Builders of low-cost industrial equipment, such as dampers, feeders and teaching rigs, need a standard size position servo: a small geared actuator that turns a round horn to the angle set by a pulse-width or serial command, and holds it while powered. It must replace the units in their panels without changes to holes or linkages. Ordinary work takes under a quarter of the stall torque. Stall comes now and then, for up to 3 s.

We are a components maker with our own tool room and assembly lines. Tooling can be spread over 100,000 servos a year, but hand work and bought content must stay low. The works cost should not pass 5 euros. Customers repair a damaged drive themselves, with a screwdriver.

| Need | Target or limit |
|---|---|
| Stall torque at 6.0 V | 0.40 N m |
| Motor's input at stall | 4.2 W at most |
| Speed without load | 60° in 0.22 s or less |
| Travel | at least 80° each way, with end stops |
| Free play at the horn, motor held | 2° at most |
| Panel | 1.5 mm thick, cut-out 41 × 20.5 mm |
| Mounting holes | four of 4.4 mm, on 48.8 × 10 mm |
| Output axis | 10 mm (±0.5) from the middle of the hole pattern |
| Depth below the lugs' underside | 30 mm |
| Height above it, with horn | 21 mm |
| Output shaft | 25-tooth spline, 5.9 mm over the tips |
| Push rods | 1.5 mm wire, hooked in 7 to 9 mm from the axis |
| Lead | 300 mm, keyed three-pole plug at 2.54 mm |
| Mass with lead | 40 g at most |
| Surroundings | -20 to +60 °C, IP40 |

# The design

**Stall torque through a 41 mm hole**

Power, torque and speed settle the motor and the ratio together. 4.2 W at 6 V is 0.7 A. A brushed iron-core motor of 16.5 × 17 mm gives 2.6 mN m at that current and runs at 14,200 rpm free. A brushless one would need more bridges and sensing, which the 5 euros won't carry. If a greased train passes on 63 % at stall, I need 0.40 / (0.0026 × 0.63) = 244:1. With a tenth of the free speed lost to drag, 12,800 rpm / 243 is 53 rpm, or 316°/s.

At a rod hole 7.5 mm from the axis, the stall torque makes 0.40 / 0.0075 = 53 N. That side load matters as much as the torque.

A body of 40.5 × 20.0 mm with 1 mm walls leaves 18 mm inside, so the can nearly fills the width. Lying down, it would need a mesh that turns the drive through a right angle. I stand it upright at one end, with the potentiometer beside it under a deck and all the gears above. Every axis is then parallel, and nearly every part goes in from above or below.

**Four meshes on two pins**

Three meshes would need about 6.2:1 each. With a 12-tooth pinion of module 0.5, the last wheel would have 75 teeth and measure 38 mm, in a case 20 mm wide. Four meshes nearly do it: 9:51, 11:49, 10:35 and 12:33, together 243:1. In a row, each on its own axis, they would take 9 + 9 + 9 + 11.25 = 38 mm between the first and last centres alone. So I fold the train back and forth between two steel pins, at x = 1.35 and 10.35 mm from the middle of the case. The second pin stands directly over the motor, on a hollow tower that houses the motor pinion. The second gear is shaped like a hat and covers that tower. The output lands at x = -9.9 mm.

For the first mesh, 10:62 of module 0.25 would fit the same 9 mm centres and give more ratio, but our finest hob is module 0.3. Hence 9:51.

At 0.89 a mesh (0.89⁴ = 0.63), the torques at stall are 13, 52 and 162 mN m on the three compound gears. The tooth forces are 13 / 1.65 = 8 N, 52 / 2 = 26 N and 162 / 3 = 54 N. Modules and faces grow with them, from 0.3 and 0.8 mm to 0.5 and 3.7 mm. Cut metal gears would be stronger, but the cost aim rules them out. I mould all four, and only the motor pinion is hobbed, from brass. The first two are acetal, which runs quietly on steel. The last two are glass-filled nylon: I estimate 50 to 60 MPa at their roots with one tooth carrying everything, against 105 for damp nylon and 65 for acetal.

The long pin carries 54 and 26 N on the same side. Its lower seat takes 29 N, 6.0 mm from the larger load, so the bending is 29 × 6.0 / 0.33 = 530 MPa. The pins are therefore hardened and ground, 1.5 mm thick.

**The rod's load and the feel of the horn**

The final gear and the output shaft are one piece. It turns below on a hollow boss of the deck and above in a bush. The rod pulls 8.4 mm above the bush's middle, and the two bearings lie 8.75 mm apart, so the bush sees 53 × 17.15 / 8.75 = 104 N, or about 115 N with its share of the tooth force. On 6.05 × 2.6 mm that is 7 MPa. Ball bearings would take it too, at several times the price; I use one sintered bronze bush, whose wear against the glass-filled journal is to be tested. The journal bends at 53 × 8.4 / 20.4 = 22 MPa.

I put the mounting lugs on the same cover as the bush, so the larger reaction reaches the panel without crossing a seam.

The potentiometer's shaft plugs straight into the final gear. Counting motor turns would leave all the gear play outside the control loop; here it stays inside. Tooth backlash alone gives 0.05 / 8.25 rad = 0.35° in the last mesh and 0.5° in all. Play in the bores adds to that. A tab on the final gear meets two ribs in the cover at 95° each way, inside the potentiometer's ±110°.

**What moulding asks**

At 100,000 a year, moulds pay for the three case sections, the gears, the horn and the grommet. The case is glass-filled nylon with 0.5° of draft. The sections centre on lips with 0.1 mm of play, and four 2 × 28 mm screws from below clamp all three. A two-part case would need a separate gear plate.

Gear bores and pin seats must hold ±0.01 mm and their centres ±0.02 mm, so their tools are corrected after the first shots. The first mesh is allowed more, because the motor's seat and the long pin's lie in opposite halves of the mould. Each gets a zone of 0.12 mm, so the first mesh's centres scatter by about √(0.06² + 0.06²) = 0.085 mm. I give that mesh 0.08 mm of backlash, against 0.04 to 0.05 mm elsewhere. At the wide limit with all play used, I expect its contact ratio to fall to about 1.0. With both seats at the far edges of their zones, 0.12 mm, or with the motor's seat and the first gear's bore at their widest as well, it drops below that and the drive turns jerky. This stays open: the zones and the size bands of these two bores must shrink.

**Lead, assembly and repair**

The board is two-layer glass epoxy, 37.6 × 17.2 × 1.0 mm, soldered straight to the motor's tags with a polyester disc between. The cores leave through a notch in the end wall under a rubber saddle. A rib on the bottom cover pinches them from 1.35 to 1.0 mm, so a pull stops short of the solder.

The pinion is pressed on, and motor, insulator and board are joined. The potentiometer snaps into two hooks and is glued; the saddle follows. Motor and board slide up from below, the lead is laid in, and the bottom cover goes on. Above the deck, the first gear slides under the tower and both pins are pressed in. The second, final and third gears follow, all greased, then the top cover with its bush, the screws, labels and horn.

For repair, the horn and four screws come off and the cover lifts. Three gears then lift out. The first is trapped by the long pin.

**Against the targets**

- Stall torque: missed by 1 % if the train passes on 63 %: 0.0026 × 243 × 0.63 = 0.398 N m, or 0.396 after the current resistor. At +60 °C, with 16 % more resistance, about 0.34 is left. The motor must give more torque within 0.7 A; to be tested, as is the strength of the teeth.
- Motor's input: met at 20 °C, 6 × 0.7 = 4.2 W; the board adds 0.05 W. At -20 °C the winding has 16 % less resistance and would take 4.2 / 0.84 = 5.0 W. The controller must therefore hold the motor's current to 0.7 A, which makes 4.2 × 0.84 = 3.5 W there. For this it needs a resistor of 0.05 ohm on the board, which isn't in the model yet and costs 0.6 % of the stall torque.
- Speed: 0.19 s for 60°, resting on the drag estimate; to be tested.
- Travel: met, 95° each way.
- Free play: estimated at 1.6° with all bore play; to be tested.
- Cut-out: met by the body once seated, at 40.5 × 20.0 mm; fitting is to be tested. The servo must be tilted in, lead end first, because the lead block stands out 1.9 mm. From above the block to the far lower edge, panel and end label included, is √(40.6² + 5²) = 40.9 mm, which leaves only 0.1 mm for the tolerances of case and panel. That is too little: the case must become shorter.
- Holes and output axis: met, 4.4 mm on 48.8 × 10 mm, and 9.9 mm.
- Depth and height: met, 26.6 mm below and 18.4 mm above, to the top of the horn screw.
- Spline, rods, lead and plug: met; the holes lie at 7.5 and 8.3 mm.
- Command and holding: not shown; they rest on the controller's software, which is to be tested.
- Mass: estimated at 36 g. The bought parts make 18.7 g; the rest, lead included, must be added up.
- Temperature and IP40: to be tested. The gap round the shaft is about 0.2 mm.
- Repair with a screwdriver: met, but only three gears can be changed singly. The first can't, because its pin must be pulled, nor can the motor, potentiometer and board, which are glued or soldered in. For these we sell the middle case as one spare, complete with these parts, the lead and its saddle, both pins and the first gear. The same five screws free it, and the other three gears move across. A broken first gear thus costs the customer a sound motor too.
- Works cost: not costed; it must be priced against the 5 euros before release. Moulded gears, a brushed motor and a single bush serve it.

The weak spot is the teeth. With notch effects, stall comes close to what the second gear's pinion and the final wheel can bear, and there is no slip clutch, so a hard knock on the horn can break a tooth. At +60 °C acetal keeps only about 43 of its 65 MPa, against 33 at that pinion before notch effects, with the lower torque of the warm motor. Both gears need wider faces or a stronger material, and the buyer must still say what knocks to expect. Stall must stay occasional; the controller is to cut the drive to a quarter after 3 s.

The model that follows shows the board bare; its bridge and controller are named there but not drawn. The spare middle case uses the same moulds and need only be ready when sales start.

design.py (build123d, millimetres) builds the pieces and their assembly, and ends with product, the parts list, where each made piece names the folder of its shop programs. Its other words: bodies: what moves as one, the first standing still; joins: how the copies of a body hold; joints: a tree, each at 0 in the pose drawn; stops: copies that meet at the end of a range; couples: gears, screws, belts and cables; cables: drawn only; order: each copy with the way it comes from, and how far; show: about six seconds of the product at work; yearly: how many are made in a year; spec: the ratings, loads, sizes and flows of such a product; drives: what moves each axis; tools: tool points with their payload; tolerances: datums, sizes and fits that matter, by piece. Part 1 of 2:

FILE: design.py
"""Standard size digital servo: three-part moulded case, four greased plastic gears (243:1), round horn, 300 mm lead."""

from math import acos, cos, pi, radians, sin, tan

from build123d import *


# ---- Case. The three sections share one datum: the middle of the case's underside. The lead leaves at -x.
case_l, case_w, case_h = 40.5, 20.0, 36.1
corner_r = 1.3
draft = 0.5
slope = tan(radians(draft))
wall = 1.0
lip_play = 0.1
flange_z, low_seam, top_seam = 1.9, 2.7, 24.1
lean = (top_seam - low_seam) * slope  # the middle case narrows by this much a side
top_l, top_w, top_r = case_l - 2 * lean, case_w - 2 * lean, corner_r - lean
screw_x, screw_y = 17.9, 7.65
screw_clear_d, screw_waist_d, screw_waist_z = 2.2, 2.15, 13.5
column_r = 2.0
lead_in, root_r = 0.3, 0.4
overlap = 0.05  # by which a rib or cove runs into what it stands on

# ---- Gear train, from the motor to the output
# Module, pinion's teeth, wheel's teeth, profile shift, pressure angle, pinion's addendum in modules, backlash (all off the wheel).
# Stresses: bending at the root at stall, pinion / wheel, with one tooth taking the whole load and all play used; no notch factor.
mesh_1 = (0.3, 9, 51, 0.4, 20, 1.0, 0.08)  # the finest hob is module 0.3, so not 10:62 of module 0.25
mesh_2 = (0.3, 11, 49, 0.3, 25, 1.0, 0.04)  # 8 N, 30 / 34 MPa; acetal yields at 65
mesh_3 = (0.4, 10, 35, 0.4, 25, 0.9, 0.04)  # 26 N, 38 / 54 MPa; the glass-filled nylon of the last two gears bears 105
mesh_4 = (0.5, 12, 33, 0.25, 25, 1.0, 0.05)  # 54 N, 50 / 60 MPa
# Teeth, pins, thrust faces, output boss and bush are packed with 0.3 g of plastic-safe lithium grease, NLGI 1, -40 to 120 C.
# Bores and seats hold +-0.01, their centres +-0.02: core pins and cavities are corrected from the first shots.
# Every mesh has a tenth of its module or more of backlash: with the bores' play and the motor held the horn has 1.6 deg at most, and no contact ratio falls under 1.15.
# The motor's seat and the long pin's lie in opposite halves of the mould, so the first mesh alone is allowed wider bands:
# its centres may scatter by +-0.09, and at that limit, with all play used, its contact ratio is about 1.0.
seat_position = 0.12  # diameter of the zone in which each of these two seats lies
motor_seat_band, first_bore_band = 0.075, 0.065  # over the size as drawn
root_height = 0.45  # of the teeth's round roots, in widths of the tooth gap at its narrowest
end_float = 0.2  # of every gear
gear_gap = 0.45  # between wheels that overlap
output_x = -9.9
middle_x = output_x + mesh_4[0] * (mesh_4[1] + mesh_4[2]) / 2
motor_x = middle_x + mesh_1[0] * (mesh_1[1] + mesh_1[2]) / 2
travel = 95  # each way, to the stops

# ---- Gear pins: hardened and ground, pressed to the floor of blind seats in the deck, and a push fit in the cover
pin_d, pin_chamfer = 1.5, 0.2
long_pin_z, long_pin_l = 22.0, 13
short_pin_z, short_pin_l = 27.2, 8
pin_press, gear_play = 0.015, 0.03
pin_boss_d, short_boss_d = 3.6, 2.9  # the third wheel's teeth pass beside the cover's boss for the short pin

# ---- Gears: z is the underside's place, heights count from there
first_face, second_face, third_face, final_face = 0.8, 1.7, 2.9, 3.7
first_z = 23.5
second_z = first_z + first_face + gear_gap
third_z = second_z + second_face + gear_gap
third_wheel_z = final_face + gear_gap
gears_top = third_z + third_wheel_z + third_face
first_h, second_h, third_h = third_z - first_z, gears_top - second_z, gears_top - third_z
crown_d, crown_wall, crown_top_t = 9.8, 0.95, 1.2
second_crown_h = second_h - third_face - gear_gap
third_recess_d, third_recess_inner_d, third_recess_h = 10.4, 7.8, 1.0
third_socket_d, third_socket_h = 4.6, 0.9
final_rim_d, final_drop, final_web_z, final_web = 12.2, 0.9, 2.3, 1.4
final_z = third_z - final_drop  # its teeth reach below the third gear's pinion
final_hub_d, boss_play = 7.5, 0.06
journal_d, journal_l, journal_play = 6.05, 3.0, 0.09  # the bush closes as it is pressed in, and the nylon journal swells with heat and damp
tab_r, tab_w, tab_h = 7.0, 3.0, 7.7
gates, gate_d = 3, 0.7  # a ring of pin gates feeds each compound gear; no gate lies on a running face
first_gate_r, second_gate_r, third_gate_r = 3.5, 5.4, 3.5
gate_dimple_d, gate_dimple_h, gate_stub_h = 1.8, 0.4, 0.3
crush_r, crush_l, crush_pitch, crush = 0.25, 2.0, 1.6, 0.04  # ribs that grip the potentiometer's flats
spline_teeth, spline_d, spline_root_d, spline_l, spline_top = 25, 5.9, 5.4, 3.4, 42.0  # Futaba 25T spline
spline_press = 0.03  # the horn's socket is smaller by this much
horn_pilot_d, horn_pilot_l = 2.15, 8.5

# ---- Output bush, sintered bronze: pressed in, and trapped between the cover's lip and the final gear's shoulder
bush_d, bush_l, bush_z, bush_press = 9.0, 3.0, 34.4, 0.09
bush_chamfer, bush_land = 0.2, 0.15
final_shoulder = bush_z - end_float - final_z

# ---- Motor: brushed, iron core, 6 V
motor_d, motor_l, motor_face_z = 16.5, 17.0, 21.7
motor_boss_d, motor_boss_h, motor_tail_d, motor_tail_h = 5.0, 1.2, 4.4, 1.2
motor_shaft_d, motor_shaft_l = 1.5, 3.3
motor_tag_y, motor_tag_w, motor_tag_t, motor_tag_l = 5.8, 1.4, 0.3, 2.0
motor_hole_y, motor_hole_d = 4.8, 1.6
pinion_z, pinion_l, pinion_press, pinion_chamfer = 23.1, 1.9, 0.02, 0.25  # pressed on a ground h6 shaft; the bore is reamed H7
pinion_lead_in = 0.12
pinion_d = mesh_1[0] * (mesh_1[1] + 2 + 2 * mesh_1[3])
motor_play, seat_play = 0.02, 0.1
insulator_d, insulator_t = 17.0, 0.2  # film between the can and the board's copper
unit_play = 0.04  # of the shafts of motor and potentiometer in their own bearings

# ---- Potentiometer, 5 kilohm
pot_w, pot_h, pot_face_z = 11.0, 4.5, 19.8
pot_collar_d, pot_collar_h = 5.0, 2.4
pot_shaft_d, pot_flats, pot_flat_z, pot_shaft_top = 3.4, 2.0, 28.4, 31.4
pot_lead_d, pot_lead_pitch, pot_pad_x = 0.6, 2.5, -12.2
pot_floor, pot_lead_z, pot_lead_reach, pot_lead_straight = 1.0, -1.5, 1.0, 2.0

# ---- Board
board_l, board_w, board_t = 37.6, 17.2, 1.0
board_z = motor_face_z - motor_l - insulator_t - board_t
board_corner_r = 2.3
board_notch_w, board_notch_x = 7.6, -16.15
wire_pad_x, wire_pad_pitch, wire_end_z = -14.9, 1.7, 2.8
wire_hole_d, pot_hole_d, tag_hole_d, tail_hole_d = 0.9, 1.0, 1.7, 4.8

# ---- Bottom cover
bevel, flange_edge_r = 1.2, 0.3
head_recess_r = 2.3
floor_t, low_lip_t, low_lip_h = 1.0, 0.8, 0.7

# ---- Middle case
deck_z, deck_t = motor_face_z, 1.2
deck_top = deck_z + deck_t
top_lip_t, top_lip_h = 0.65, 0.7
deck_rib_w = 1.0
seat_d = 7.4
cradle_t, cradle_z, cradle_half_w, cradle_play = 1.0, 13.0, 6.8, 0.3
tower_d, tower_bore_d, tower_open, tower_roof_d = 6.8, 4.0, 0.7, 4.4
tower_ceiling_z, tower_roof_t = 26.2, 1.2
post_top = second_z + second_crown_h - crown_top_t
boss_base_d, boss_d, boss_bore_d, boss_top = 6.4, 5.4, 3.85, 28.6
hook_offset, hook_w, hook_t, hook_barb, hook_nose, hook_gap = 2.6, 2.4, 0.9, 0.35, 1.3, 0.15
barb_z = pot_face_z - pot_h - hook_gap
window_w, window_l = 2.8, 1.3
guide_t, guide_h = 1.2, 3.0

# ---- Top cover
roof_z, roof_edge_r = 35.6, 0.8
front_shoulder_z, front_roof_x = 33.1, -18.0
slope_x, slope_mid, rear_shoulder_z = 0.5, (12.0, 34.1), 32.5
step_foot_z, step_r, step_edge_r = 33.0, 1.0, 0.2
platform_top, platform_foot = (-18.4, 0.5, 17.4), (-19.8, 0.7, 17.7)  # from x, to x, width
pad_top, pad_foot, pad_cove_r = (2.0, 14.2, 17.5), (1.6, 16.7, 17.9), 0.5
skirt_l, skirt_step = 35.0, 0.05  # under each lug the mould's parting steps down, and leaves a fine seam round the corners
cone_d, cone_top_d, cone_top_z = 14.5, 11.6, 38.4
dimple_at, dimple_d, dimple_h, pip_d = (-1.0, -5.4), 2.2, 0.6, 0.9
lug_span, lug_w, lug_z, lug_t, lug_r = 55.0, 17.8, 26.6, 2.5, 1.2
lug_edge_r, lug_root_r = 0.2, 0.4
lug_hole_d, lug_pitch_x, lug_pitch_y = 4.4, 48.8, 10.0  # standard servo bay, 41 x 20.5
rib_w, rib_root_z, rib_knee, rib_end_x = 1.3, 31.0, (23.4, 30.4), 24.2
cover_wall, roof_t, bridge_l = 0.9, 0.9, 2.4
ceiling_z = roof_z - roof_t
shaft_hole_d, bush_ring_d, groove_w, groove_arc = 6.3, 11.2, 1.3, 190
stop_t, stop_z, stop_r = 1.8, 31.2, 4.2
case_pilot_d, front_pilot_l, rear_pilot_l = 1.65, 9.6, 7.6

# ---- Labels
film_t = 0.1
label_l, label_w, label_r, label_x, label_gap = 10.5, 15.8, 0.2, 8.15, 0.1
serial_w, serial_h, serial_r, serial_z = 10.2, 7.2, 1.0, 9.8

# ---- Horn: z is the hub's underside
horn_d, horn_t, horn_top, horn_edge_r = 20.8, 2.0, 44.3, 0.15
horn_z, horn_hub_d = 38.7, 9.0
horn_hole_d, horn_row_r, horn_hole_pitch = 1.6, 7.5, 3.5
moat_d, moat_h = 9.2, 0.45
ring_d, ring_bore_d, ring_h = 7.1, 5.8, 0.45
ring_foot_d = 7.5  # the ring thickens towards its foot, so that it fills
horn_ribs, horn_rib_w = 8, 0.4
horn_seat_z, horn_screw_hole_d = 43.2, 2.8
horn_angle = 3 * 360 / spline_teeth

# ---- Tapping screws: diameter, length, head's diameter, height of its rim, its whole height, width of the cross
horn_screw = (2.6, 8, 5.1, 0.9, 1.8, 2.8)
case_screw = (2.0, 28, 3.3, 0.8, 1.4, 1.9)
case_thread_l = 12
horn_screw_angle = 52

# ---- Grommet and lead
wire_d, wire_pitch = 1.35, 1.4
wire_z = low_seam + wire_pitch / 2
block_l, block_root_w, block_root_h, block_tip_w, block_tip_h = 1.9, 6.2, 2.6, 5.7, 2.1
block_cove_r = 0.4
notch_w, notch_h, leg_h = 5.8, wire_pitch, 1.6  # the wall's notch squeezes the grommet's two legs
collar_w, collar_h, collar_t = 7.0, 2.4, 0.9
grip_h = 0.4  # the bottom cover's rib under the notch
lead_l = 300
coil_x, coil_r, coil_turns = -50, 12, 3.25
tail_l = lead_l - (-case_l / 2 - coil_x) - 2 * pi * coil_r * coil_turns

# ---- Plug: Futaba J, three sockets at 2.54
plug_l, plug_w, plug_t, plug_pitch = 14.0, 7.9, 2.6, 2.54
key_l, key_w, key_t = 11.0, 0.9, 0.7
contact_w, contact_l, contact_pin, contact_y = 1.6, 11.0, 0.64, 2.0
plug_at = (coil_x - coil_r, coil_r + tail_l, plug_t / 2)

ON_BASE = (Align.CENTER, Align.CENTER, Align.MIN)
HANGING = (Align.CENTER, Align.CENTER, Align.MAX)
screw_places = [(sx * screw_x, sy * screw_y) for sx in (-1, 1) for sy in (-1, 1)]


def level(z, x=0, y=0):
    return Plane(origin=(x, y, z), x_dir=(1, 0, 0), z_dir=(0, 0, 1))


def edges_at(builder, z, radii=None):
    """The edges that lie level at z; with radii, only the circles of those sizes."""
    flat = [e for e in builder.edges() if all(abs((e @ t).Z - z) < 1e-4 for t in (0, 0.5, 1))]
    return [e for e in flat if not radii or e.geom_type == GeomType.CIRCLE and any(abs(e.radius - r) < 0.1 for r in radii)]


def facing_down(x, y, z):
    """The place of a hole that is entered from below."""
    return Plane(origin=(x, y, z), z_dir=(0, 0, -1))


def polar(r, angle):
    return r * cos(angle), r * sin(angle)


def gear_sketch(z, module, teeth, shift, pressure_angle, addendum, thinning, meshes_at=0):
    """Involute spur teeth with round roots, tangent to the flanks. A tooth points along +x, or, with meshes_at=180, a gap along -x."""
    alpha = radians(pressure_angle)
    pitch_r = module * teeth / 2
    base_r, tip_r, root_r = pitch_r * cos(alpha), pitch_r + module * (addendum + shift), pitch_r - module * (1.25 - shift)
    half_tooth = (pi / 2 + 2 * shift * tan(alpha) - thinning / module) / teeth + tan(alpha) - alpha
    low_r = max(base_r, root_r)
    gap = 2 * low_r * (pi / teeth - half_tooth + tan(acos(base_r / low_r)) - acos(base_r / low_r))
    foot_r = root_r + root_height * gap
    start_r = max(base_r, foot_r)
    radii = [start_r + (tip_r - start_r) * (k / 4) ** 1.5 for k in range(5)]
    flank = [(r, half_tooth - tan(acos(base_r / r)) + acos(base_r / r)) for r in radii]
    if start_r - foot_r > module / 20:
        flank.insert(0, (foot_r, flank[0][1]))
    step = 2 * pi / teeth
    mid = pi + step / 2 if meshes_at else 0
    rising = [polar(r, mid - half) for r, half in flank]
    falling = [polar(r, mid + half) for r, half in reversed(flank)]
    with BuildLine() as tooth:
        Spline(*rising)
        Line(rising[-1], falling[0])
        back = Spline(*falling)
        TangentArc(falling[-1], polar(flank[0][0], mid + step - flank[0][1]), tangent=back % 1)
    with BuildSketch(level(z)) as outline:
        make_face([edge.rotate(Axis.Z, k * 360 / teeth) for k in range(teeth) for edge in tooth.edges()])
    return outline.sketch


def pinion_sketch(z, mesh, meshes_at=0):
    module, teeth, _, shift, pressure_angle, addendum, _ = mesh
    return gear_sketch(z, module, teeth, shift, pressure_angle, addendum, 0, meshes_at)


def wheel_sketch(z, mesh, meshes_at=0):
    module, _, teeth, shift, pressure_angle, _, backlash = mesh
    return gear_sketch(z, module, teeth, -shift, pressure_angle, 1, backlash, meshes_at)


def spline_sketch(z, undersize=0):
    """The 25 serrations of the output shaft."""
    step = 2 * pi / spline_teeth
    tip_r, root_r = (spline_d - undersize) / 2, (spline_root_d - undersize) / 2
    tooth = [(root_r, -0.4), (tip_r, -0.12), (tip_r, 0.12), (root_r, 0.4)]
    with BuildSketch(level(z)) as outline:
        Polygon(*[polar(r, (k + part) * step) for k in range(spline_teeth) for r, part in tooth], align=None)
    return outline.sketch


def notched_sketch(z, length, width, notch_r):
    """A rectangle whose corners are cut away round the four case screws."""
    with BuildSketch(level(z)) as outline:
        Rectangle(length, width)
        with GridLocations(2 * (screw_x + 2 * notch_r), 2 * (screw_y + 2 * notch_r), 2, 2):
            RectangleRounded(6 * notch_r, 6 * notch_r, notch_r, mode=Mode.SUBTRACT)
    return outline.sketch


def step_sketch(z, size):
    """The outline of the shaft platform or the label pad."""
    start, end, width = size
    with BuildSketch(level(z, (start + end) / 2)) as outline:
        RectangleRounded(end - start, width, step_r)
    return outline.sketch


def side_sketch(inset=0):
    """The top cover seen from the side: bevelled in front, level over the output, falling in an arc over the motor."""
    end = top_l / 2 + lean - inset
    with BuildSketch(Plane.XZ) as outline:
        with BuildLine():
            Polyline((end, rear_shoulder_z - inset), (end, top_seam), (-end, top_seam), (-end, front_shoulder_z - lean - inset / 2),
                     (front_roof_x + inset / 2, roof_z - inset), (slope_x, roof_z - inset))
            ThreePointArc((slope_x, roof_z - inset), (slope_mid[0], slope_mid[1] - inset), (end, rear_shoulder_z - inset))
        make_face()
    return outline.sketch


def hook_windows():
    """The openings in the deck through which the mould forms the barbs of the potentiometer's hooks."""
    with BuildPart() as windows:
        with BuildSketch(level(deck_top, output_x)):
            with Locations(*[(-s * hook_offset, s * (pot_w / 2 + hook_gap - window_l / 2)) for s in (-1, 1)]):
                Rectangle(window_w, window_l)
        extrude(amount=barb_z - deck_top, taper=draft)
    return windows.part


def cover_flange():
    """The bottom cover's flange, with its rounded lower edge."""
    with BuildPart() as flange:
        with BuildSketch(level(flange_z)):
            RectangleRounded(case_l, case_w, corner_r)
        extrude(amount=low_seam - flange_z)
        fillet(flange.edges().group_by(Axis.Z)[0], flange_edge_r)
    return flange.part


def make_bottom_cover():
    with BuildPart() as cover:
        with BuildSketch(level(0)):
            RectangleRounded(case_l - 2 * bevel, case_w - 2 * bevel, corner_r)
        with BuildSketch(level(flange_z)):
            RectangleRounded(case_l - 2 * flange_edge_r, case_w - 2 * flange_edge_r, corner_r)
        loft(ruled=True)
        extrude(notched_sketch(0, case_l + 1, case_w + 1, head_recess_r), amount=flange_z, mode=Mode.INTERSECT)
        add(cover_flange())
        # The tongue that closes the cable outlet from below
        with BuildSketch(level(flange_z)):
            tongue = [(-case_l / 2 + wall, block_root_w / 2), (-case_l / 2, block_root_w / 2), (-case_l / 2 - block_l, block_tip_w / 2)]
            Polygon(*tongue, *[(x, -y) for x, y in reversed(tongue)], align=None)
        extrude(amount=low_seam - flange_z)
        # The lip centres the cover in the middle case, and ends just short of the board
        inset = 2 * (wall + lip_play)
        extrude(notched_sketch(low_seam, case_l - inset, case_w - inset, column_r + lip_play), amount=low_lip_h)
        chamfer(cover.edges().group_by(Axis.Z)[-1], lead_in)
        inset += 2 * low_lip_t
        extrude(notched_sketch(floor_t, case_l - inset, case_w - inset, head_recess_r + wall), amount=low_seam + low_lip_h - floor_t, mode=Mode.SUBTRACT)
        fillet(edges_at(cover, floor_t), root_r)
        # Gap in the lip for the grommet's collar
        with Locations((-case_l / 2 + wall, 0, low_seam)):
            Box(2 * collar_t, collar_w + 2 * lip_play, collar_h, align=(Align.MIN, Align.CENTER, Align.MIN), mode=Mode.SUBTRACT)
        # Strain relief: a rib kinks the cores and pinches them by a quarter against the middle case's wall
        with BuildSketch(Plane.XZ):
            with Locations((-case_l / 2 + wall / 2, low_seam)):
                Trapezoid(wall + grip_h, grip_h, 60, align=(Align.CENTER, Align.MIN))
        extrude(amount=3 * wire_pitch / 2 - lip_play, both=True)
        with Locations(*screw_places):
            Cylinder(screw_clear_d / 2, board_z, align=ON_BASE, mode=Mode.SUBTRACT)
    return cover.part


def make_middle_case():
    with BuildPart() as case:
        with BuildSketch(level(low_seam)):
            RectangleRounded(case_l, case_w, corner_r)
        extrude(amount=top_seam - low_seam, taper=draft)
        extrude(notched_sketch(low_seam, case_l - 2 * wall, case_w - 2 * wall, column_r), amount=deck_z - low_seam, taper=draft, mode=Mode.SUBTRACT)
        fillet(edges_at(case, deck_z), root_r)
        with Locations((-case_l / 2, 0, low_seam)):
            Box(4 * wall, notch_w, notch_h, align=ON_BASE, mode=Mode.SUBTRACT)

        # The lip centres the top cover; inside it the deck lies sunk, with a cross rib
        inset = 2 * (cover_wall + lip_play)
        extrude(notched_sketch(top_seam, top_l - inset, top_w - inset, column_r + lip_play), amount=top_lip_h)
        chamfer(case.edges().group_by(Axis.Z)[-1], lead_in)
        inset += 2 * top_lip_t
        extrude(notched_sketch(deck_top, top_l - inset, top_w - inset, column_r + lip_play + top_lip_t),
                amount=top_seam + top_lip_h - deck_top, mode=Mode.SUBTRACT)
        with Locations((output_x, 0, deck_top)):
            Box(deck_rib_w, top_w - inset, top_seam - deck_top, align=ON_BASE)

        # The hollow boss on which the final gear turns
        with Locations((output_x, 0, deck_top)):
            Cylinder(boss_d / 2, boss_top - deck_top, align=ON_BASE)
        chamfer(case.edges().group_by(Axis.Z)[-1], lead_in)
        with BuildSketch(level(deck_top, output_x)):
            Circle(boss_base_d / 2)
        extrude(amount=final_z - deck_top, taper=draft)

        # The tower stands over the motor pinion, is open to the first gear and carries the short pin
        with BuildSketch(level(deck_top, motor_x)):
            Circle(tower_d / 2)
            with Locations((-tower_open, 0)):
                Rectangle(tower_d, tower_d, align=(Align.MAX, Align.CENTER), mode=Mode.SUBTRACT)
        extrude(amount=tower_ceiling_z + tower_roof_t - deck_top, taper=2 * draft)
        with Locations((motor_x, 0, tower_ceiling_z)):
            Cylinder(tower_bore_d / 2, tower_ceiling_z - deck_top, align=HANGING, mode=Mode.SUBTRACT)
            Cylinder(tower_roof_d / 2, tower_roof_t, align=ON_BASE)
            Cylinder(pin_boss_d / 2, post_top - tower_ceiling_z, align=ON_BASE)

        # The long pin's boss holds the first gear clear of the deck
        with Locations((middle_x, 0, deck_top)):
            Cylinder(pin_boss_d / 2, first_z - deck_top, align=ON_BASE)

        # Under the deck: the potentiometer's seat, the floor of the long pin's seat, and the motor's cradle
        with Locations((output_x, 0, pot_face_z)):
            Cylinder(seat_d / 2, deck_z - pot_face_z, align=ON_BASE)
        with BuildSketch(level(deck_z, motor_x)):
            with Locations((middle_x - motor_x, 0)):
                Circle(pin_boss_d / 2)
            Circle((motor_d + cradle_play) / 2, mode=Mode.SUBTRACT)
        extrude(amount=-cradle_t / 2, taper=draft)
        with BuildSketch(level(deck_z, motor_x)):
            Circle((motor_d + cradle_play) / 2 + cradle_t)
            Circle((motor_d + cradle_play) / 2, mode=Mode.SUBTRACT)
            Rectangle(motor_d, 2 * cradle_half_w, align=(Align.MAX, Align.CENTER), mode=Mode.INTERSECT)
        extrude(amount=cradle_z - deck_z, taper=draft)

        # Two hooks hold the potentiometer up and two guides square it; a dab of glue takes up their play
        barb_y = pot_w / 2 - hook_barb
        hook_depth = hook_barb + hook_gap + hook_t
        for s in (-1, 1):
            with BuildSketch(level(deck_z, output_x - s * hook_offset, s * (barb_y + hook_depth / 2))):
                Rectangle(hook_w, hook_depth)
            extrude(amount=barb_z - hook_nose - deck_z, taper=draft)
            with BuildSketch(Plane.YZ.offset(output_x - s * hook_offset)):
                Polygon((s * barb_y, barb_z - lead_in / 2), (s * barb_y, barb_z - hook_nose), (s * (barb_y + 1.5 * hook_barb), barb_z - hook_nose), align=None)
            extrude(amount=hook_w, both=True, mode=Mode.SUBTRACT)
            with Locations((output_x + s * hook_offset, s * (pot_w + seat_play + guide_t) / 2, deck_z)):
                Box(hook_w, guide_t, guide_h, align=HANGING)
        add(hook_windows(), mode=Mode.SUBTRACT)

        # Bores, each with its lead-in
        with Locations(facing_down(motor_x, 0, motor_face_z)):
            CounterSinkHole((motor_boss_d + motor_play) / 2, motor_boss_d / 2 + lead_in, deck_t, 90)
        with Locations(facing_down(output_x, 0, pot_face_z)):
            CounterSinkHole((pot_collar_d + seat_play) / 2, (pot_collar_d + seat_play) / 2 + lead_in, pot_collar_h + end_float, 90)
        with BuildSketch(level(pot_face_z, output_x)):
            Circle(boss_bore_d / 2)
        extrude(amount=boss_top - pot_face_z, taper=draft, mode=Mode.SUBTRACT)
        for x, mouth, floor in ((middle_x, first_z, long_pin_z), (motor_x, post_top, short_pin_z)):
            with Locations((x, 0, mouth)):
                CounterSinkHole((pin_d - pin_press) / 2, pin_d / 2 + lead_in, mouth - floor, 90)
        # The screws' holes widen both ways from their middle
        with Locations(*[Plane(origin=(x, y, screw_waist_z), z_dir=(0, 0, s)) for x, y in screw_places for s in (-1, 1)]):
            Cone(screw_waist_d / 2, screw_waist_d / 2 + case_h / 2 * slope, case_h / 2, align=ON_BASE, mode=Mode.SUBTRACT)
    return case.part


def cover_room():
    """The gear chamber inside the top cover"""
    with BuildPart() as room:
        extrude(notched_sketch(top_seam, top_l - 2 * cover_wall, top_w - 2 * cover_wall, column_r), amount=ceiling_z - top_seam, taper=draft)
        extrude(side_sketch(roof_t), amount=case_w, both=True, mode=Mode.INTERSECT)
        # The hollow of the label pad
        loft([step_sketch(z, (slope_x - 2 * wall, end - wall, width - 2 * wall))
              for z, (start, end, width) in ((step_foot_z - roof_t, pad_foot), (ceiling_z, pad_top))], ruled=True)
    return room.part


def cover_lugs():
    """Both mounting lugs as one plate, each with its rib."""
    top = lug_z + lug_t
    with BuildPart() as lugs:
        with BuildSketch(level(lug_z)):
            RectangleRounded(lug_span, lug_w, lug_r)
        extrude(amount=lug_t)
        fillet(lugs.edges().group_by(Axis.Z)[-1], lug_edge_r)
        with BuildSketch(Plane.XZ):
            with Locations((0, top)):
                Rectangle(top_l + 2 * (lug_root_r - overlap), lug_root_r, align=(Align.CENTER, Align.MIN))
            with Locations(*[(s * (top_l / 2 + lug_root_r - overlap), top + lug_root_r) for s in (-1, 1)]):
                Circle(lug_root_r, mode=Mode.SUBTRACT)
        extrude(amount=lug_w / 2 - 2 * lug_edge_r, both=True)
        rib = [(rib_end_x, top), rib_knee, (top_l / 2 - lug_root_r, rib_root_z)]
        with BuildSketch(Plane.XZ):
            Polygon(*rib, *[(-x, z) for x, z in reversed(rib)], align=None)
        extrude(amount=rib_w / 2, both=True)
        with Locations(facing_down(0, 0, lug_z)):
            with GridLocations(lug_pitch_x, lug_pitch_y, 2, 2):
                CounterSinkHole(lug_hole_d / 2, lug_hole_d / 2 + lead_in, lug_t, 90)
    return lugs.part


def cover_step(foot, top):
    """The shaft platform or the label pad."""
    with BuildPart() as step:
        loft([step_sketch(step_foot_z, foot), step_sketch(case_h, top)], ruled=True)
        fillet(step.edges().group_by(Axis.Z)[-1], step_edge_r)
    return step.part


def make_top_cover():
    with BuildPart() as cover:
        with BuildSketch(level(lug_z)):
            RectangleRounded(top_l, top_w, top_r)
        extrude(amount=case_h - lug_z, taper=draft)
        extrude(side_sketch(), amount=case_w, both=True, mode=Mode.INTERSECT)
        roof = cover.faces().filter_by(lambda f: f.normal_at().Z > 0.5)
        sides = cover.faces() - roof
        fillet([e for f in roof for e in f.edges() if e in sides.edges()], roof_edge_r)
        add(cover_step(pad_foot, pad_top))
        fillet(cover.edges(Select.NEW), pad_cove_r)
        with BuildSketch(level(top_seam)):
            RectangleRounded(top_l - 2 * skirt_step, top_w - 2 * skirt_step, top_r - skirt_step)
            Rectangle(skirt_l, top_w)
        extrude(amount=lug_z - top_seam)
        add(cover_lugs())
        add(cover_step(platform_foot, platform_top))
        with Locations((output_x, 0, case_h)):
            Cone(cone_d / 2, cone_top_d / 2, cone_top_z - case_h, align=ON_BASE)
        fillet(cover.edges().group_by(Axis.Z)[-1], roof_edge_r)
        # A boss bridges the groove over the long pin
        with Locations((middle_x - lead_in, 0, case_h)):
            Box(bridge_l, pin_boss_d, roof_t, align=HANGING)
        with BuildSketch(level(case_h, label_x)):
            RectangleRounded(label_l + 2 * label_gap, label_w + 2 * label_gap, label_r + label_gap)
        extrude(amount=-1.5 * film_t, mode=Mode.SUBTRACT)
        with Locations((*dimple_at, case_h)):
            Cylinder(dimple_d / 2, dimple_h, align=HANGING, mode=Mode.SUBTRACT)
        with Locations((*dimple_at, case_h - dimple_h)):
            Cone(pip_d / 2, pip_d / 3, dimple_h / 3, align=ON_BASE)
        add(cover_room(), mode=Mode.SUBTRACT)

        # The ring that takes the bush, with a groove that cores out the cone
        with Locations((output_x, 0, bush_z)):
            Cylinder(bush_ring_d / 2, ceiling_z - bush_z, align=ON_BASE)
        with BuildSketch(Plane.XZ.shift_origin((output_x, 0, 0)).rotated((0, 0, 180 - groove_arc / 2))):
            ring_r = bush_ring_d / 2
            Polygon((ring_r, ceiling_z), (ring_r + groove_w, ceiling_z), (ring_r + groove_w / 2, case_h), (ring_r, case_h), align=None)
        revolve(axis=Axis((output_x, 0, 0), (0, 0, 1)), revolution_arc=groove_arc, mode=Mode.SUBTRACT)
        # Two ribs stop the final gear's tab
        for s in (-1, 1):
            with BuildSketch(level(ceiling_z, output_x).rotated((0, 0, 180 + s * travel))):
                with Locations((stop_r, s * (tab_w + stop_t) / 2)):
                    Rectangle(top_w / 2 - wall / 2 - stop_r, stop_t, align=(Align.MIN, Align.CENTER))
            extrude(amount=stop_z - ceiling_z, taper=draft)
        with Locations(facing_down(output_x, 0, bush_z)):
            CounterSinkHole((bush_d - bush_press) / 2, bush_d / 2 + lead_in, bush_l, 90)
        with Locations((output_x, 0, bush_z)):
            Cylinder(shaft_hole_d / 2, cone_top_z - bush_z, align=ON_BASE, mode=Mode.SUBTRACT)
        # Funnelled upper seats of the gear pins, and pilot holes of the case screws
        for x, d, gear_top, pin_top in ((middle_x, pin_boss_d, gears_top - third_socket_h, long_pin_z + long_pin_l),
                                        (motor_x, short_boss_d, gears_top, short_pin_z + short_pin_l)):
            boss_z = gear_top + end_float
            with Locations((x, 0, boss_z)):
                Cylinder(d / 2, ceiling_z - boss_z, align=ON_BASE)
            with Locations(facing_down(x, 0, boss_z)):
                CounterSinkHole(pin_d / 2, pin_d / 2 + lead_in, pin_top - gear_top, 90)
        for x, y in screw_places:
            pilot_l = front_pilot_l if x < 0 else rear_pilot_l
            with Locations((x, y, top_seam)):
                Cone(case_pilot_d / 2, case_pilot_d / 2 - pilot_l * slope, pilot_l, align=ON_BASE, mode=Mode.SUBTRACT)
                Cone(case_pilot_d / 2 + lead_in, case_pilot_d / 2 - lead_in, 2 * lead_in, align=ON_BASE, mode=Mode.SUBTRACT)
    return cover.part


def make_first_gear():
    """The thin wheel lies under the pinion, on the pin's boss, which holds it clear of the deck."""
    with BuildPart() as gear:
        extrude(wheel_sketch(0, mesh_1), amount=first_face)
        extrude(pinion_sketch(first_face, mesh_2), amount=first_h - first_face)
        with Locations((0, 0, first_h)):
            CounterSinkHole((pin_d + gear_play) / 2, (pin_d + gear_play + lead_in) / 2, first_h, 50)
    return gear.part


def make_second_gear():
    hollow_h = second_crown_h - crown_top_t
    with BuildPart() as gear:
        extrude(wheel_sketch(0, mesh_2, meshes_at=180), amount=second_face)
        with BuildSketch(level(second_face)):
            Circle(crown_d / 2)
        extrude(amount=second_crown_h - second_face, taper=2 * draft)
        fillet(gear.edges().group_by(Axis.Z)[-1], crown_wall / 2)
        extrude(pinion_sketch(second_crown_h, mesh_3, meshes_at=180), amount=second_h - second_crown_h)
        # The crown's hollow covers the deck's tower
        with BuildSketch():
            Circle(crown_d / 2 - crown_wall)
        extrude(amount=hollow_h, taper=2 * draft, mode=Mode.SUBTRACT)
        fillet(edges_at(gear, second_face, [crown_d / 2]), root_r / 2)
        fillet(edges_at(gear, hollow_h), root_r)
        with Locations(facing_down(0, 0, hollow_h)):
            CounterSinkHole((pin_d + gear_play) / 2, pin_d / 2 + lead_in, second_h, 90)
        # The stubs of the gates are sunk in dimples under the wheel
        with Locations((0, 0, gate_dimple_h)):
            with PolarLocations(second_gate_r, gates):
                Cylinder(gate_dimple_d / 2, gate_dimple_h, align=HANGING, mode=Mode.SUBTRACT)
                Cylinder(gate_d / 2, gate_stub_h, align=HANGING)
    return gear.part


def make_third_gear():
    """The wheel lies on top, round the socket, with room under the cover's ceiling."""
    with BuildPart() as gear:
        extrude(pinion_sketch(0, mesh_4, meshes_at=180), amount=third_wheel_z)
        extrude(wheel_sketch(third_wheel_z, mesh_3), amount=third_face)
        with BuildSketch(level(third_wheel_z)):
            Circle(third_recess_d / 2)
            Circle(third_recess_inner_d / 2, mode=Mode.SUBTRACT)
        extrude(amount=third_recess_h, mode=Mode.SUBTRACT)
        # The socket takes the cover's boss
        with Locations((0, 0, third_h)):
            Cylinder(third_socket_d / 2, third_socket_h, align=HANGING, mode=Mode.SUBTRACT)
        fillet(edges_at(gear, third_wheel_z + third_recess_h) + edges_at(gear, third_h - third_socket_h), root_r)
        with Locations(facing_down(0, 0, 0)):
            CounterSinkHole((pin_d + gear_play) / 2, pin_d / 2 + lead_in, third_h, 90)
    return gear.part


def make_final_gear():
    """The rim reaches below the third gear's pinion, but stays well above the first gear."""
    top, web_top = spline_top - final_z, final_web_z + final_web
    socket_z, socket_top = boss_top + end_float - final_z, pot_shaft_top + lead_in - final_z
    with BuildPart() as gear:
        extrude(wheel_sketch(0, mesh_4), amount=final_drop + final_face)
        Cylinder(final_rim_d / 2, final_web_z, align=ON_BASE, mode=Mode.SUBTRACT)
        with Locations((0, 0, web_top)):
            Cylinder(final_rim_d / 2, final_face, align=ON_BASE, mode=Mode.SUBTRACT)
        Cylinder(final_hub_d / 2, final_web_z, align=ON_BASE)
        with BuildSketch(level(web_top)):
            Circle(final_hub_d / 2)
        extrude(amount=final_shoulder - web_top, taper=2 * draft)
        fillet(edges_at(gear, final_web_z) + edges_at(gear, web_top), root_r)
        with BuildSketch(level(final_shoulder)):
            Circle((journal_d - journal_play) / 2)
        extrude(amount=journal_l)
        extrude(gear.faces().sort_by(Axis.Z)[-1], amount=top - spline_l - journal_l - final_shoulder, taper=draft)
        extrude(spline_sketch(top - spline_l), amount=spline_l)
        with BuildSketch(Plane.XZ):  # lead-in for the horn
            Polygon((spline_d / 2 - lead_in, top), (spline_d / 2 + lead_in, top - 2 * lead_in), (spline_d / 2 + lead_in, top), align=None)
        revolve(axis=Axis.Z, mode=Mode.SUBTRACT)
        # The stop tab points away from the third gear at neutral
        with Locations((0, 0, web_top)):
            Box(tab_r, tab_w, tab_h - web_top, align=(Align.MAX, Align.CENTER, Align.MIN))
        # Lower bearing, socket with four crush ribs for the potentiometer's flats, and pilot hole of the horn screw
        with Locations(facing_down(0, 0, 0)):
            CounterSinkHole((boss_d + boss_play) / 2, (boss_d + boss_play + lead_in) / 2, socket_z, 90)
        with BuildSketch(level(socket_z)):
            Circle((pot_shaft_d + seat_play) / 2)
            Rectangle(pot_flats + seat_play, 2 * pot_shaft_d, mode=Mode.INTERSECT)
        extrude(amount=socket_top - socket_z, mode=Mode.SUBTRACT)
        with Locations((0, 0, socket_top)):
            with GridLocations(pot_flats + 2 * (crush_r - crush), crush_pitch, 2, 2):
                Cylinder(crush_r, crush_l, align=HANGING)
                with Locations((0, 0, -crush_l)):
                    Cone(crush_r / 2, crush_r, 2 * lead_in, align=HANGING)
        with BuildSketch(level(top)):
            Circle(horn_pilot_d / 2)
        extrude(amount=-horn_pilot_l, taper=draft, mode=Mode.SUBTRACT)
        with Locations((0, 0, top)):
            Cone(horn_pilot_d / 2 - lead_in, horn_pilot_d / 2 + lead_in, 2 * lead_in, align=HANGING, mode=Mode.SUBTRACT)
    return gear.part


def make_motor_pinion():
    with BuildPart() as pinion:
        Cylinder(pinion_d / 2, pinion_l, align=ON_BASE)
        chamfer(pinion.edges().group_by(Axis.Z)[-1], pinion_chamfer)  # leads the teeth into mesh
        extrude(pinion_sketch(0, mesh_1, meshes_at=180), amount=pinion_l, mode=Mode.INTERSECT)
        with Locations(facing_down(0, 0, 0)):
            CounterSinkHole((motor_shaft_d - pinion_press) / 2, (motor_shaft_d + pinion_lead_in) / 2, pinion_l, 90)
    return pinion.part


def make_output_bush():
    with BuildPart() as bush:
        with BuildSketch():
            Circle(bush_d / 2 - bush_land)
            Circle(journal_d / 2 + bush_land, mode=Mode.SUBTRACT)
        extrude(amount=bush_l)
        chamfer(bush.edges().filter_by(GeomType.CIRCLE), bush_chamfer)
        # Each chamfer ends in a land, so that the punches have no feather edge
        with BuildSketch(level(bush_chamfer)):
            Circle(bush_d / 2)
            Circle(journal_d / 2, mode=Mode.SUBTRACT)
        extrude(amount=bush_l - 2 * bush_chamfer)
    return bush.part


def make_horn():
    top = horn_top - horn_z
    with BuildPart() as horn:
        with BuildSketch(level(top - horn_t)):
            Circle(horn_d / 2)
        extrude(amount=horn_t)
        fillet(horn.edges().group_by(Axis.Z)[-1], horn_edge_r)
        with BuildSketch(level(top - horn_t)):
            Circle(horn_hub_d / 2)
        extrude(amount=horn_t - top, taper=2 * draft)
        fillet(edges_at(horn, top - horn_t, [horn_hub_d / 2]), 2 * root_r)
        with BuildSketch(level(top)):
            with PolarLocations(horn_row_r, 4):
                with GridLocations(0, horn_hole_pitch, 1, 3):
                    Circle(horn_hole_d / 2)
        extrude(amount=-horn_t, mode=Mode.SUBTRACT)
        # The ring round the screw stands in a moat, braced by eight sloping ribs
        with Locations((0, 0, top - moat_h)):
            Cylinder(moat_d / 2, moat_h, align=ON_BASE, mode=Mode.SUBTRACT)
            Cone(ring_foot_d / 2, ring_d / 2, moat_h + ring_h, align=ON_BASE)
        for k in range(horn_ribs // 2):
            with BuildSketch(Plane.XZ.rotated((0, 0, k * 360 / horn_ribs))):
                rib = [(moat_d / 2 + overlap, top - moat_h), (moat_d / 2 + overlap, top - overlap), (ring_d / 2 - overlap, top + ring_h - overlap)]
                Polygon(*rib, *[(-r, z) for r, z in reversed(rib)], align=None)
            extrude(amount=horn_rib_w / 2, both=True)
        with Locations((0, 0, top + ring_h)):
            CounterBoreHole(horn_screw_hole_d / 2, ring_bore_d / 2, horn_top + ring_h - horn_seat_z, top)
        # Futaba 25T socket, a push fit with a lead-in
        extrude(spline_sketch(0, spline_press), amount=spline_top - horn_z, mode=Mode.SUBTRACT)
        Cone(spline_d / 2 + lead_in / 2, spline_root_d / 2 - lead_in / 2, 2 * lead_in, align=ON_BASE, mode=Mode.SUBTRACT)
    return horn.part


def wire_way():
    """The grommet's arch over the three cores, open below."""
    with BuildPart() as way:
        with BuildSketch(Plane.YZ.offset(-block_l)):
            with Locations((0, wire_pitch / 2)):
                SlotOverall(3 * wire_pitch, wire_pitch)
            Rectangle(3 * wire_pitch, wire_pitch / 2, align=(Align.CENTER, Align.MIN))
        extrude(amount=block_l + wall + lip_play + collar_t)
    return way.part


def make_grommet():
    """A saddle that straddles the cores and the end wall. Its origin lies on the lower seam, in the outside of that wall."""
    upright = (Align.CENTER, Align.MIN)
    with BuildPart() as grommet:
        with BuildSketch(Plane.YZ.offset(-block_l)):
            Rectangle(block_tip_w, block_tip_h, align=upright)
        with BuildSketch(Plane.YZ):
            Rectangle(block_root_w, block_root_h, align=upright)
        loft(ruled=True)
        fillet([e for e in grommet.edges() if e.center().Z > 0 and e.center().X < -lead_in], lug_edge_r)
        # A cove blends the block into the wall
        with BuildSketch(Plane.YZ):
            Rectangle(2 * block_root_w, 2 * block_root_h, align=upright)
        extrude(amount=wall)
        root = grommet.edges().filter_by_position(Axis.X, -overlap, overlap).filter_by_position(Axis.Z, overlap, block_root_h + overlap)
        fillet(root.filter_by_position(Axis.Y, -block_root_w / 2 - overlap, block_root_w / 2 + overlap), block_cove_r)
        split(bisect_by=Plane.YZ, keep=Keep.BOTTOM)
        # Two legs pass through the wall's notch, beside the cores, to a collar inside the case
        with BuildSketch(Plane.YZ):
            Rectangle(notch_w, leg_h, align=upright)
            Rectangle(3 * wire_pitch, leg_h, align=upright, mode=Mode.SUBTRACT)
        extrude(amount=wall + lip_play)
        with BuildSketch(Plane.YZ.offset(wall + lip_play)):
            Rectangle(collar_w, collar_h, align=upright)
        extrude(amount=collar_t)
        add(wire_way(), mode=Mode.SUBTRACT)
    return grommet.part


def board_holes():
    """Place and diameter of the holes for lead, potentiometer and motor."""
    return {"lead": [(wire_pad_x, k * wire_pad_pitch, wire_hole_d) for k in (1, 0, -1)],
            "potentiometer": [(pot_pad_x, k * pot_lead_pitch, pot_hole_d) for k in (1, 0, -1)],
            "motor": [(motor_x, k * motor_tag_y, tag_hole_d) for k in (1, -1)]}


def make_board():
    with BuildPart() as board:
        extrude(notched_sketch(0, board_l, board_w, board_corner_r), amount=board_t)
        with BuildSketch():
            with Locations((board_notch_x, 0)):
                RectangleRounded(board_notch_w, board_notch_w, board_t, align=(Align.MAX, Align.CENTER))
            with Locations((motor_x, 0)):
                Circle(tail_hole_d / 2)
            for x, y, d in sum(board_holes().values(), []):
                with Locations((x, y)):
                    Circle(d / 2)
        extrude(amount=board_t, mode=Mode.SUBTRACT)
    return board.part


def make_insulator():
    with BuildPart() as disc:
        with BuildSketch():
            Circle(insulator_d / 2)
            Circle(tail_hole_d / 2, mode=Mode.SUBTRACT)
            with GridLocations(0, 2 * motor_tag_y, 1, 2):
                Circle(tag_hole_d / 2, mode=Mode.SUBTRACT)
        extrude(amount=insulator_t)
    return disc.part


def make_name_label():
    with BuildPart() as label:
        with BuildSketch():
            RectangleRounded(label_l, label_w, label_r)
        extrude(amount=film_t)
    return label.part


def make_serial_label():
    with BuildPart() as label:
        with BuildSketch():
            RectangleRounded(serial_h, serial_w, serial_r)
        extrude(amount=film_t)
    return label.part


# ---- Bought parts


def make_motor():
    """Can and brush cap; the origin is the middle of the front face."""
    with BuildPart() as motor:
        Cylinder(motor_d / 2, motor_l, align=HANGING)
        fillet(motor.edges().group_by(Axis.Z)[-1], 0.6)
        Cylinder(motor_boss_d / 2, motor_boss_h, align=ON_BASE)
        chamfer(motor.edges().group_by(Axis.Z)[-1], lead_in / 2)
        with Locations((0, 0, -motor_l)):
            Cylinder(motor_tail_d / 2, motor_tail_h, align=HANGING)
            with GridLocations(0, 2 * motor_tag_y, 1, 2):
                Box(motor_tag_w, motor_tag_t, motor_tag_l, align=HANGING)
        with GridLocations(0, 2 * motor_hole_y, 1, 2):
            Cylinder(motor_hole_d / 2, motor_hole_d, align=HANGING, mode=Mode.SUBTRACT)
        with Locations((0, 0, motor_boss_h)):
            Cylinder((motor_shaft_d + unit_play) / 2, motor_boss_h + motor_l, align=HANGING, mode=Mode.SUBTRACT)
    return motor.part


def make_motor_shaft():
    with BuildPart() as shaft:
        with Locations((0, 0, -motor_l)):
            Cylinder(motor_shaft_d / 2, motor_l + motor_shaft_l, align=ON_BASE)
        chamfer(shaft.edges().filter_by(GeomType.CIRCLE), 0.15)
    return shaft.part


def make_potentiometer():
    """Body with its three long, pointed leads; the origin is the middle of the top face."""
    bend_x, pad_x, board_top = -pot_w / 2 - pot_lead_reach, pot_pad_x - output_x, board_z + board_t - pot_face_z
    with BuildPart() as pot:
        with BuildSketch():
            RectangleRounded(pot_w, pot_w, 0.8)
        extrude(amount=-pot_h)
        Cylinder(pot_collar_d / 2, pot_collar_h, align=ON_BASE)
        chamfer(pot.edges().group_by(Axis.Z)[-1], lead_in)
        with Locations((0, 0, pot_collar_h)):
            Cylinder((pot_shaft_d + unit_play) / 2, pot_collar_h + pot_h - pot_floor, align=HANGING, mode=Mode.SUBTRACT)
        for y in (-pot_lead_pitch, 0, pot_lead_pitch):
            with BuildLine() as lead:
                FilletPolyline((pot_lead_reach - pot_w / 2, y, pot_lead_z), (bend_x, y, pot_lead_z), (bend_x, y, -pot_h - pot_lead_reach),
                               (pad_x, y, board_top + pot_lead_straight), (pad_x, y, board_top - pot_lead_straight), radius=0.7)
            with BuildSketch(Plane(origin=lead.wire() @ 0, z_dir=lead.wire() % 0)):
                Circle(pot_lead_d / 2)
            sweep(path=lead.wire())
        chamfer(pot.edges().group_by(Axis.Z)[0], pot_lead_d / 3)
    return pot.part


def make_potentiometer_shaft():
    with BuildPart() as shaft:
        with Locations((0, 0, pot_floor - pot_h)):
            Cylinder(pot_shaft_d / 2, pot_shaft_top - pot_face_z + pot_h - pot_floor, align=ON_BASE)
        chamfer(shaft.edges().group_by(Axis.Z)[-1], lead_in)
        with Locations((0, 0, pot_flat_z - pot_face_z)):
            with GridLocations(pot_flats + pot_shaft_d, 0, 2, 1):
                Box(pot_shaft_d, pot_shaft_d, pot_w, align=ON_BASE, mode=Mode.SUBTRACT)
    return shaft.part


def gear_pin(length):
    with BuildPart() as pin:
        Cylinder(pin_d / 2, length, align=ON_BASE)
        chamfer(pin.edges().filter_by(GeomType.CIRCLE), pin_chamfer)
    return pin.part


def make_long_pin():
    return gear_pin(long_pin_l)


def make_short_pin():
    return gear_pin(short_pin_l)


def tapping_screw(d, length, head_d, rim_h, head_h, cross_w):
    """A round-headed screw with a cross recess; the origin is under the head."""
    with BuildPart() as screw:
        with BuildSketch(Plane.XZ):
            with BuildLine():
                Polyline((0, head_h), (0, -length), (d / 3, -length), (d / 2, d / 4 - length), (d / 2, 0), (head_d / 2, 0), (head_d / 2, rim_h))
                TangentArc((0, head_h), (head_d / 2, rim_h), tangent=(1, 0))
            make_face()
        revolve(axis=Axis.Z)
        for plane in (Plane.XZ, Plane.YZ):
            with BuildSketch(plane):
                Polygon((-cross_w / 6, rim_h / 3), (cross_w / 6, rim_h / 3), (cross_w * 0.55, head_h), (-cross_w * 0.55, head_h), align=None)
            extrude(amount=cross_w / 9, both=True, mode=Mode.SUBTRACT)
        with Locations((0, 0, rim_h / 3)):
            Cone(cross_w / 7, cross_w / 3.5, head_h - rim_h / 3, align=ON_BASE, mode=Mode.SUBTRACT)
    return screw.part


def make_horn_screw():
    return tapping_screw(*horn_screw)


def make_case_screw():
    return tapping_screw(*case_screw)


def make_plug():
    """The wires enter at the origin, the sockets open towards +y, and the key runs along the signal side."""
    forward = (Align.CENTER, Align.MIN, Align.CENTER)
    with BuildPart() as plug:
        Box(plug_w, plug_l, plug_t, align=forward)
        chamfer(plug.edges().group_by(Axis.Y)[-1], lead_in)
        with Locations((-(plug_w + key_w) / 2, 0, (plug_t - key_t) / 2)):
            Box(key_w, key_l, key_t, align=forward)
        with GridLocations(plug_pitch, 0, 3, 1):
            Box(contact_w, contact_y + contact_l, contact_w, align=forward, mode=Mode.SUBTRACT)
            Box(contact_pin + lead_in, plug_l, contact_pin + lead_in, align=forward, mode=Mode.SUBTRACT)
            with Locations((0, plug_l / 2, plug_t / 2)):  # latch windows
                Box(contact_w, contact_w, plug_t / 2, align=forward, mode=Mode.SUBTRACT)
    return plug.part


def make_plug_contact():
    forward = (Align.CENTER, Align.MIN, Align.CENTER)
    with BuildPart() as contact:
        Box(contact_w, contact_l, contact_w, align=forward)
        with Locations((0, contact_l / 3, 0)):
            Box(contact_pin, contact_l, contact_pin, align=forward, mode=Mode.SUBTRACT)
    return contact.part


def core_way(k):
    """One core of the lead, from its pad through the grommet and a loose coil to its contact. k: 1 ground, 0 supply, -1 signal."""
    y, r, floor_z = k * wire_pitch, coil_r - k * wire_pitch, wire_pitch / 2
    outlet_x = -case_l / 2 - block_l
    way = [((wire_pad_x, k * wire_pad_pitch, wire_end_z), (-1, 0, 0)),
           ((-case_l / 2 + wall + collar_t, y, wire_z), (-1, 0, 0)),
           ((-case_l / 2 + wall / 2, y, wire_z + grip_h / 2), (-1, 0, 0)),
           ((outlet_x, y, wire_z), (-1, 0, 0)),
           ((outlet_x - 8, y, wire_z - 1.3), (-1, 0, -0.22)),
           ((outlet_x - 18, y, floor_z), (-1, 0, 0))]
    for step in range(round(coil_turns * 8) + 1):
        a = step * pi / 4
        way.append(((coil_x - r * sin(a), coil_r - r * cos(a), floor_z + wire_pitch * step / 8), (-cos(a), sin(a), 0)))
    x, plug_y, z = plug_at[0] + k * plug_pitch, plug_at[1], plug_at[2]
    way += [((x, plug_y - contact_y, z), (0, 1, 0)), ((x, plug_y + contact_y, z), (0, 1, 0))]
    return [["case", list(point), list(direction)] for point, direction in way]

if __name__ == "__main__":
    screw, contact = make_case_screw(), make_plug_contact()
    serial_x = -case_l / 2 + (serial_z - low_seam) * slope
    assembly = Compound(children=[
        Location((0, 0, 0)) * make_middle_case(),  # Middle case-1
        Location((0, 0, 0)) * make_top_cover(),  # Top cover-1
        Location((0, 0, 0)) * make_bottom_cover(),  # Bottom cover-1
        *[Location((x, y, flange_z), (180, 0, 0)) * screw for x, y in screw_places],  # Case screw
        Location((0, 0, board_z)) * make_board(),  # Board-1
        Location((motor_x, 0, board_z + board_t)) * make_insulator(),  # Insulator-1
        Location((motor_x, 0, motor_face_z)) * make_motor(),  # Motor-1
        Location((motor_x, 0, motor_face_z)) * make_motor_shaft(),  # Motor shaft-1
        Location((motor_x, 0, pinion_z)) * make_motor_pinion(),  # Motor pinion-1
        Location((output_x, 0, pot_face_z)) * make_potentiometer(),  # Potentiometer-1
        Location((output_x, 0, pot_face_z)) * make_potentiometer_shaft(),  # Potentiometer shaft-1
        Location((middle_x, 0, long_pin_z)) * make_long_pin(),  # Long pin-1
        Location((motor_x, 0, short_pin_z)) * make_short_pin(),  # Short pin-1
        Location((middle_x, 0, first_z)) * make_first_gear(),  # First gear-1
        Location((motor_x, 0, second_z)) * make_second_gear(),  # Second gear-1
        Location((middle_x, 0, third_z)) * make_third_gear(),  # Third gear-1
        Location((output_x, 0, final_z)) * make_final_gear(),  # Final gear-1
        Location((output_x, 0, bush_z)) * make_output_bush(),  # Output bush-1
        Location((output_x, 0, horn_z), (0, 0, horn_angle)) * make_horn(),  # Horn-1
        Location((output_x, 0, horn_seat_z), (0, 0, horn_screw_angle)) * make_horn_screw(),  # Horn screw-1
        Location((-case_l / 2, 0, low_seam)) * make_grommet(),  # Grommet-1
        Location((label_x, 0, case_h - 1.5 * film_t)) * make_name_label(),  # Name label-1
        Location((serial_x, 0, serial_z), (0, draft - 90, 0)) * make_serial_label(),  # Serial label-1
        Location(plug_at) * make_plug(),  # Plug-1
        *[Location((plug_at[0] + k * plug_pitch, plug_at[1] + contact_y, plug_at[2])) * contact for k in (1, 0, -1)],  # Plug contact
    ])

UP, DOWN = [0, 0, 1], [0, 0, -1]
case_finish = "#414143 plastic"
motor_name = "brushed DC motor 16.5 x 17, 6 V, 14200 rpm, stall 2.6 mN m at 0.7 A, shaft 1.5"
pot_name = "rotary potentiometer 5k linear, 11 mm square, 220 deg, shaft with two flats"
plug_name = "servo plug Futaba J, keyed, three crimp sockets at 2.54, 6 V 3 A"
case_screws = [f"Case screw-{k}" for k in (1, 2, 3, 4)]
stall_torque = 0.40  # N m: 2.6 mN m x 243 x 0.63, the least that the greased train passes on
output_speed = 316  # degrees a second: the motor runs at 12800 rpm or more against the train's drag, / 243
rod_force = 53  # N: the stall torque at the middle hole of a row
rod_at = [output_x + horn_row_r * cos(radians(horn_angle)), horn_row_r * sin(radians(horn_angle)), horn_top]
motor_seat_at = [motor_x, 0, deck_z + deck_t / 2]

product = {
    "name": "Standard size digital servo",
    "yearly": 100000,
    "pieces": {
        "Middle case": {"folder": "middle_case", "material": "PA6-GF30", "finish": case_finish},
        "Top cover": {"folder": "top_cover", "material": "PA6-GF30", "finish": case_finish},
        "Bottom cover": {"folder": "bottom_cover", "material": "PA6-GF30", "finish": case_finish},
        "First gear": {"folder": "first_gear", "material": "acetal (POM)", "finish": "white plastic"},
        "Second gear": {"folder": "second_gear", "material": "acetal (POM)", "finish": "white plastic"},
        "Third gear": {"folder": "third_gear", "material": "PA6-GF30", "finish": "black plastic"},
        "Final gear": {"folder": "final_gear", "material": "PA6-GF30", "finish": "black plastic"},
        "Motor pinion": {"folder": "motor_pinion", "material": "brass C360", "finish": "brass"},
        "Output bush": {"folder": "output_bush", "material": "sintered bronze", "finish": "bronze"},
        "Horn": {"folder": "horn", "material": "acetal (POM)", "finish": "#4e4e51 plastic"},
        "Grommet": {"folder": "grommet", "material": "rubber NBR", "finish": "black rubber"},
        "Board": {"folder": "board", "material": "FR4", "finish": "green"},
        "Insulator": {"folder": "insulator", "material": "PET", "finish": "white plastic"},
        "Name label": {"folder": "name_label", "material": "PET", "finish": "#1c1c1c plastic"},
        "Serial label": {"folder": "serial_label", "material": "PET", "finish": "white plastic"},
        "Motor": {"bought": motor_name, "material": "steel", "finish": "zinc steel", "grams": 13.5},
        "Motor shaft": {"bought": motor_name, "material": "steel", "finish": "steel", "grams": 0.3},
        "Potentiometer": {"bought": pot_name, "material": "PBT", "finish": "black plastic", "grams": 0.9},
        "Potentiometer shaft": {"bought": pot_name, "material": "acetal (POM)", "finish": "black plastic", "grams": 0.2},
        "Long pin": {"bought": "hardened ground steel pin 1.5 x 13", "material": "bearing steel 100Cr6", "finish": "steel", "grams": 0.18},
        "Short pin": {"bought": "hardened ground steel pin 1.5 x 8", "material": "bearing steel 100Cr6", "finish": "steel", "grams": 0.11},
        "Case screw": {"bought": "cross-head tapping screw for plastics 2 x 28", "material": "steel", "finish": "zinc steel", "grams": 0.65,
                       "threads": [{"male": True, "d": case_screw[0], "pitch": -0.6, "from": [0, 0, case_thread_l - case_screw[1]], "to": [0, 0, -case_screw[1]]}]},
        "Horn screw": {"bought": "cross-head tapping screw for plastics 2.6 x 8", "material": "steel", "finish": "blackened steel", "grams": 0.45,
                       "threads": [{"male": True, "d": horn_screw[0], "pitch": -0.9, "from": [0, 0, 0], "to": [0, 0, -horn_screw[1]]}]},
        "Plug": {"bought": plug_name, "material": "PA6", "finish": "black plastic", "grams": 0.25},
        "Plug contact": {"bought": plug_name, "material": "phosphor bronze", "finish": "brass", "grams": 0.06},
    },
    "bodies": {
        "case": ["Middle case-1"],
        "output": ["Final gear-1", "Horn-1", "Horn screw-1", "Potentiometer shaft-1"],
        "third": ["Third gear-1"],
        "second": ["Second gear-1"],
        "first": ["First gear-1"],
        "rotor": ["Motor shaft-1", "Motor pinion-1"],
    },
    "joins": [
        ["Motor pinion-1", "Motor shaft-1", "press"],
        ["Output bush-1", "Top cover-1", "press"],
        ["Long pin-1", "Middle case-1", "press"],
        ["Short pin-1", "Middle case-1", "press"],
        ["Horn-1", "Final gear-1", "press"],
        ["Motor-1", "Board-1", "solder"],
        ["Potentiometer-1", "Board-1", "solder"],
        ["Motor-1", "Middle case-1", "glue"],
        ["Potentiometer-1", "Middle case-1", "snap"],  # it is glued as well, so that it can't shift the neutral
        ["Name label-1", "Top cover-1", "glue"],
        ["Serial label-1", "Middle case-1", "glue"],
    ],
    "joints": [
        {"name": "output", "type": "hinge", "on": "case", "moves": "output", "at": [output_x, 0, bush_z], "axis": UP, "range": [-travel, travel]},
        {"name": "third gear", "type": "hinge", "on": "case", "moves": "third", "at": [middle_x, 0, third_z + third_h / 2], "axis": UP},
        {"name": "second gear", "type": "hinge", "on": "case", "moves": "second", "at": [motor_x, 0, second_z + second_crown_h], "axis": UP},
        {"name": "first gear", "type": "hinge", "on": "case", "moves": "first", "at": [middle_x, 0, first_z + first_h / 2], "axis": UP},
        {"name": "motor", "type": "hinge", "on": "case", "moves": "rotor", "at": [motor_x, 0, motor_face_z], "axis": UP},
    ],
    "stops": [{"joint": "output", "at": end, "between": ["Final gear-1", "Top cover-1"]} for end in (-travel, travel)],
    "couples": [
        {"follows": "third gear", "drive": "output", "ratio": -mesh_4[2] / mesh_4[1], "between": ["Third gear-1", "Final gear-1"]},
        {"follows": "second gear", "drive": "third gear", "ratio": -mesh_3[2] / mesh_3[1], "between": ["Second gear-1", "Third gear-1"]},
        {"follows": "first gear", "drive": "second gear", "ratio": -mesh_2[2] / mesh_2[1], "between": ["First gear-1", "Second gear-1"]},
        {"follows": "motor", "drive": "first gear", "ratio": -mesh_1[2] / mesh_1[1], "between": ["Motor pinion-1", "First gear-1"]},
    ],
    "drives": [{"joint": "output", "by": ["Motor-1", "Motor shaft-1"], "rated": stall_torque, "peak": stall_torque, "speed": output_speed, "brake": False}],
    # The payload is a push rod's force in this hole at stall (4.1 kg cm), not a weight that the horn carries
    "tools": [{"on": "Horn-1", "at": rod_at, "payload_kg": 5.4}],
    # Rails: 6.0 V from the receiver through the plug (red, black), 8 mA at rest and 0.7 A at stall; 3.3 V, 10 mA, from the board's regulator U2.
    # Motor: H-bridge Q1 to Q4 (4 A), through its two tags, which are soldered into the board.
    # Potentiometer: 3.3 V, ground and wiper through its own three leads, to the analogue input of controller U1.
    # Command: pulse width or serial bus on the white core, through R1 to U1.
    # There is no brake, fan or stop button: an emergency stop cuts the 6 V supply outside.
    "cables": [{"d": wire_d, "finish": finish, "through": core_way(k)} for k, finish in ((1, "black plastic"), (0, "#c8242c plastic"), (-1, "white plastic"))],
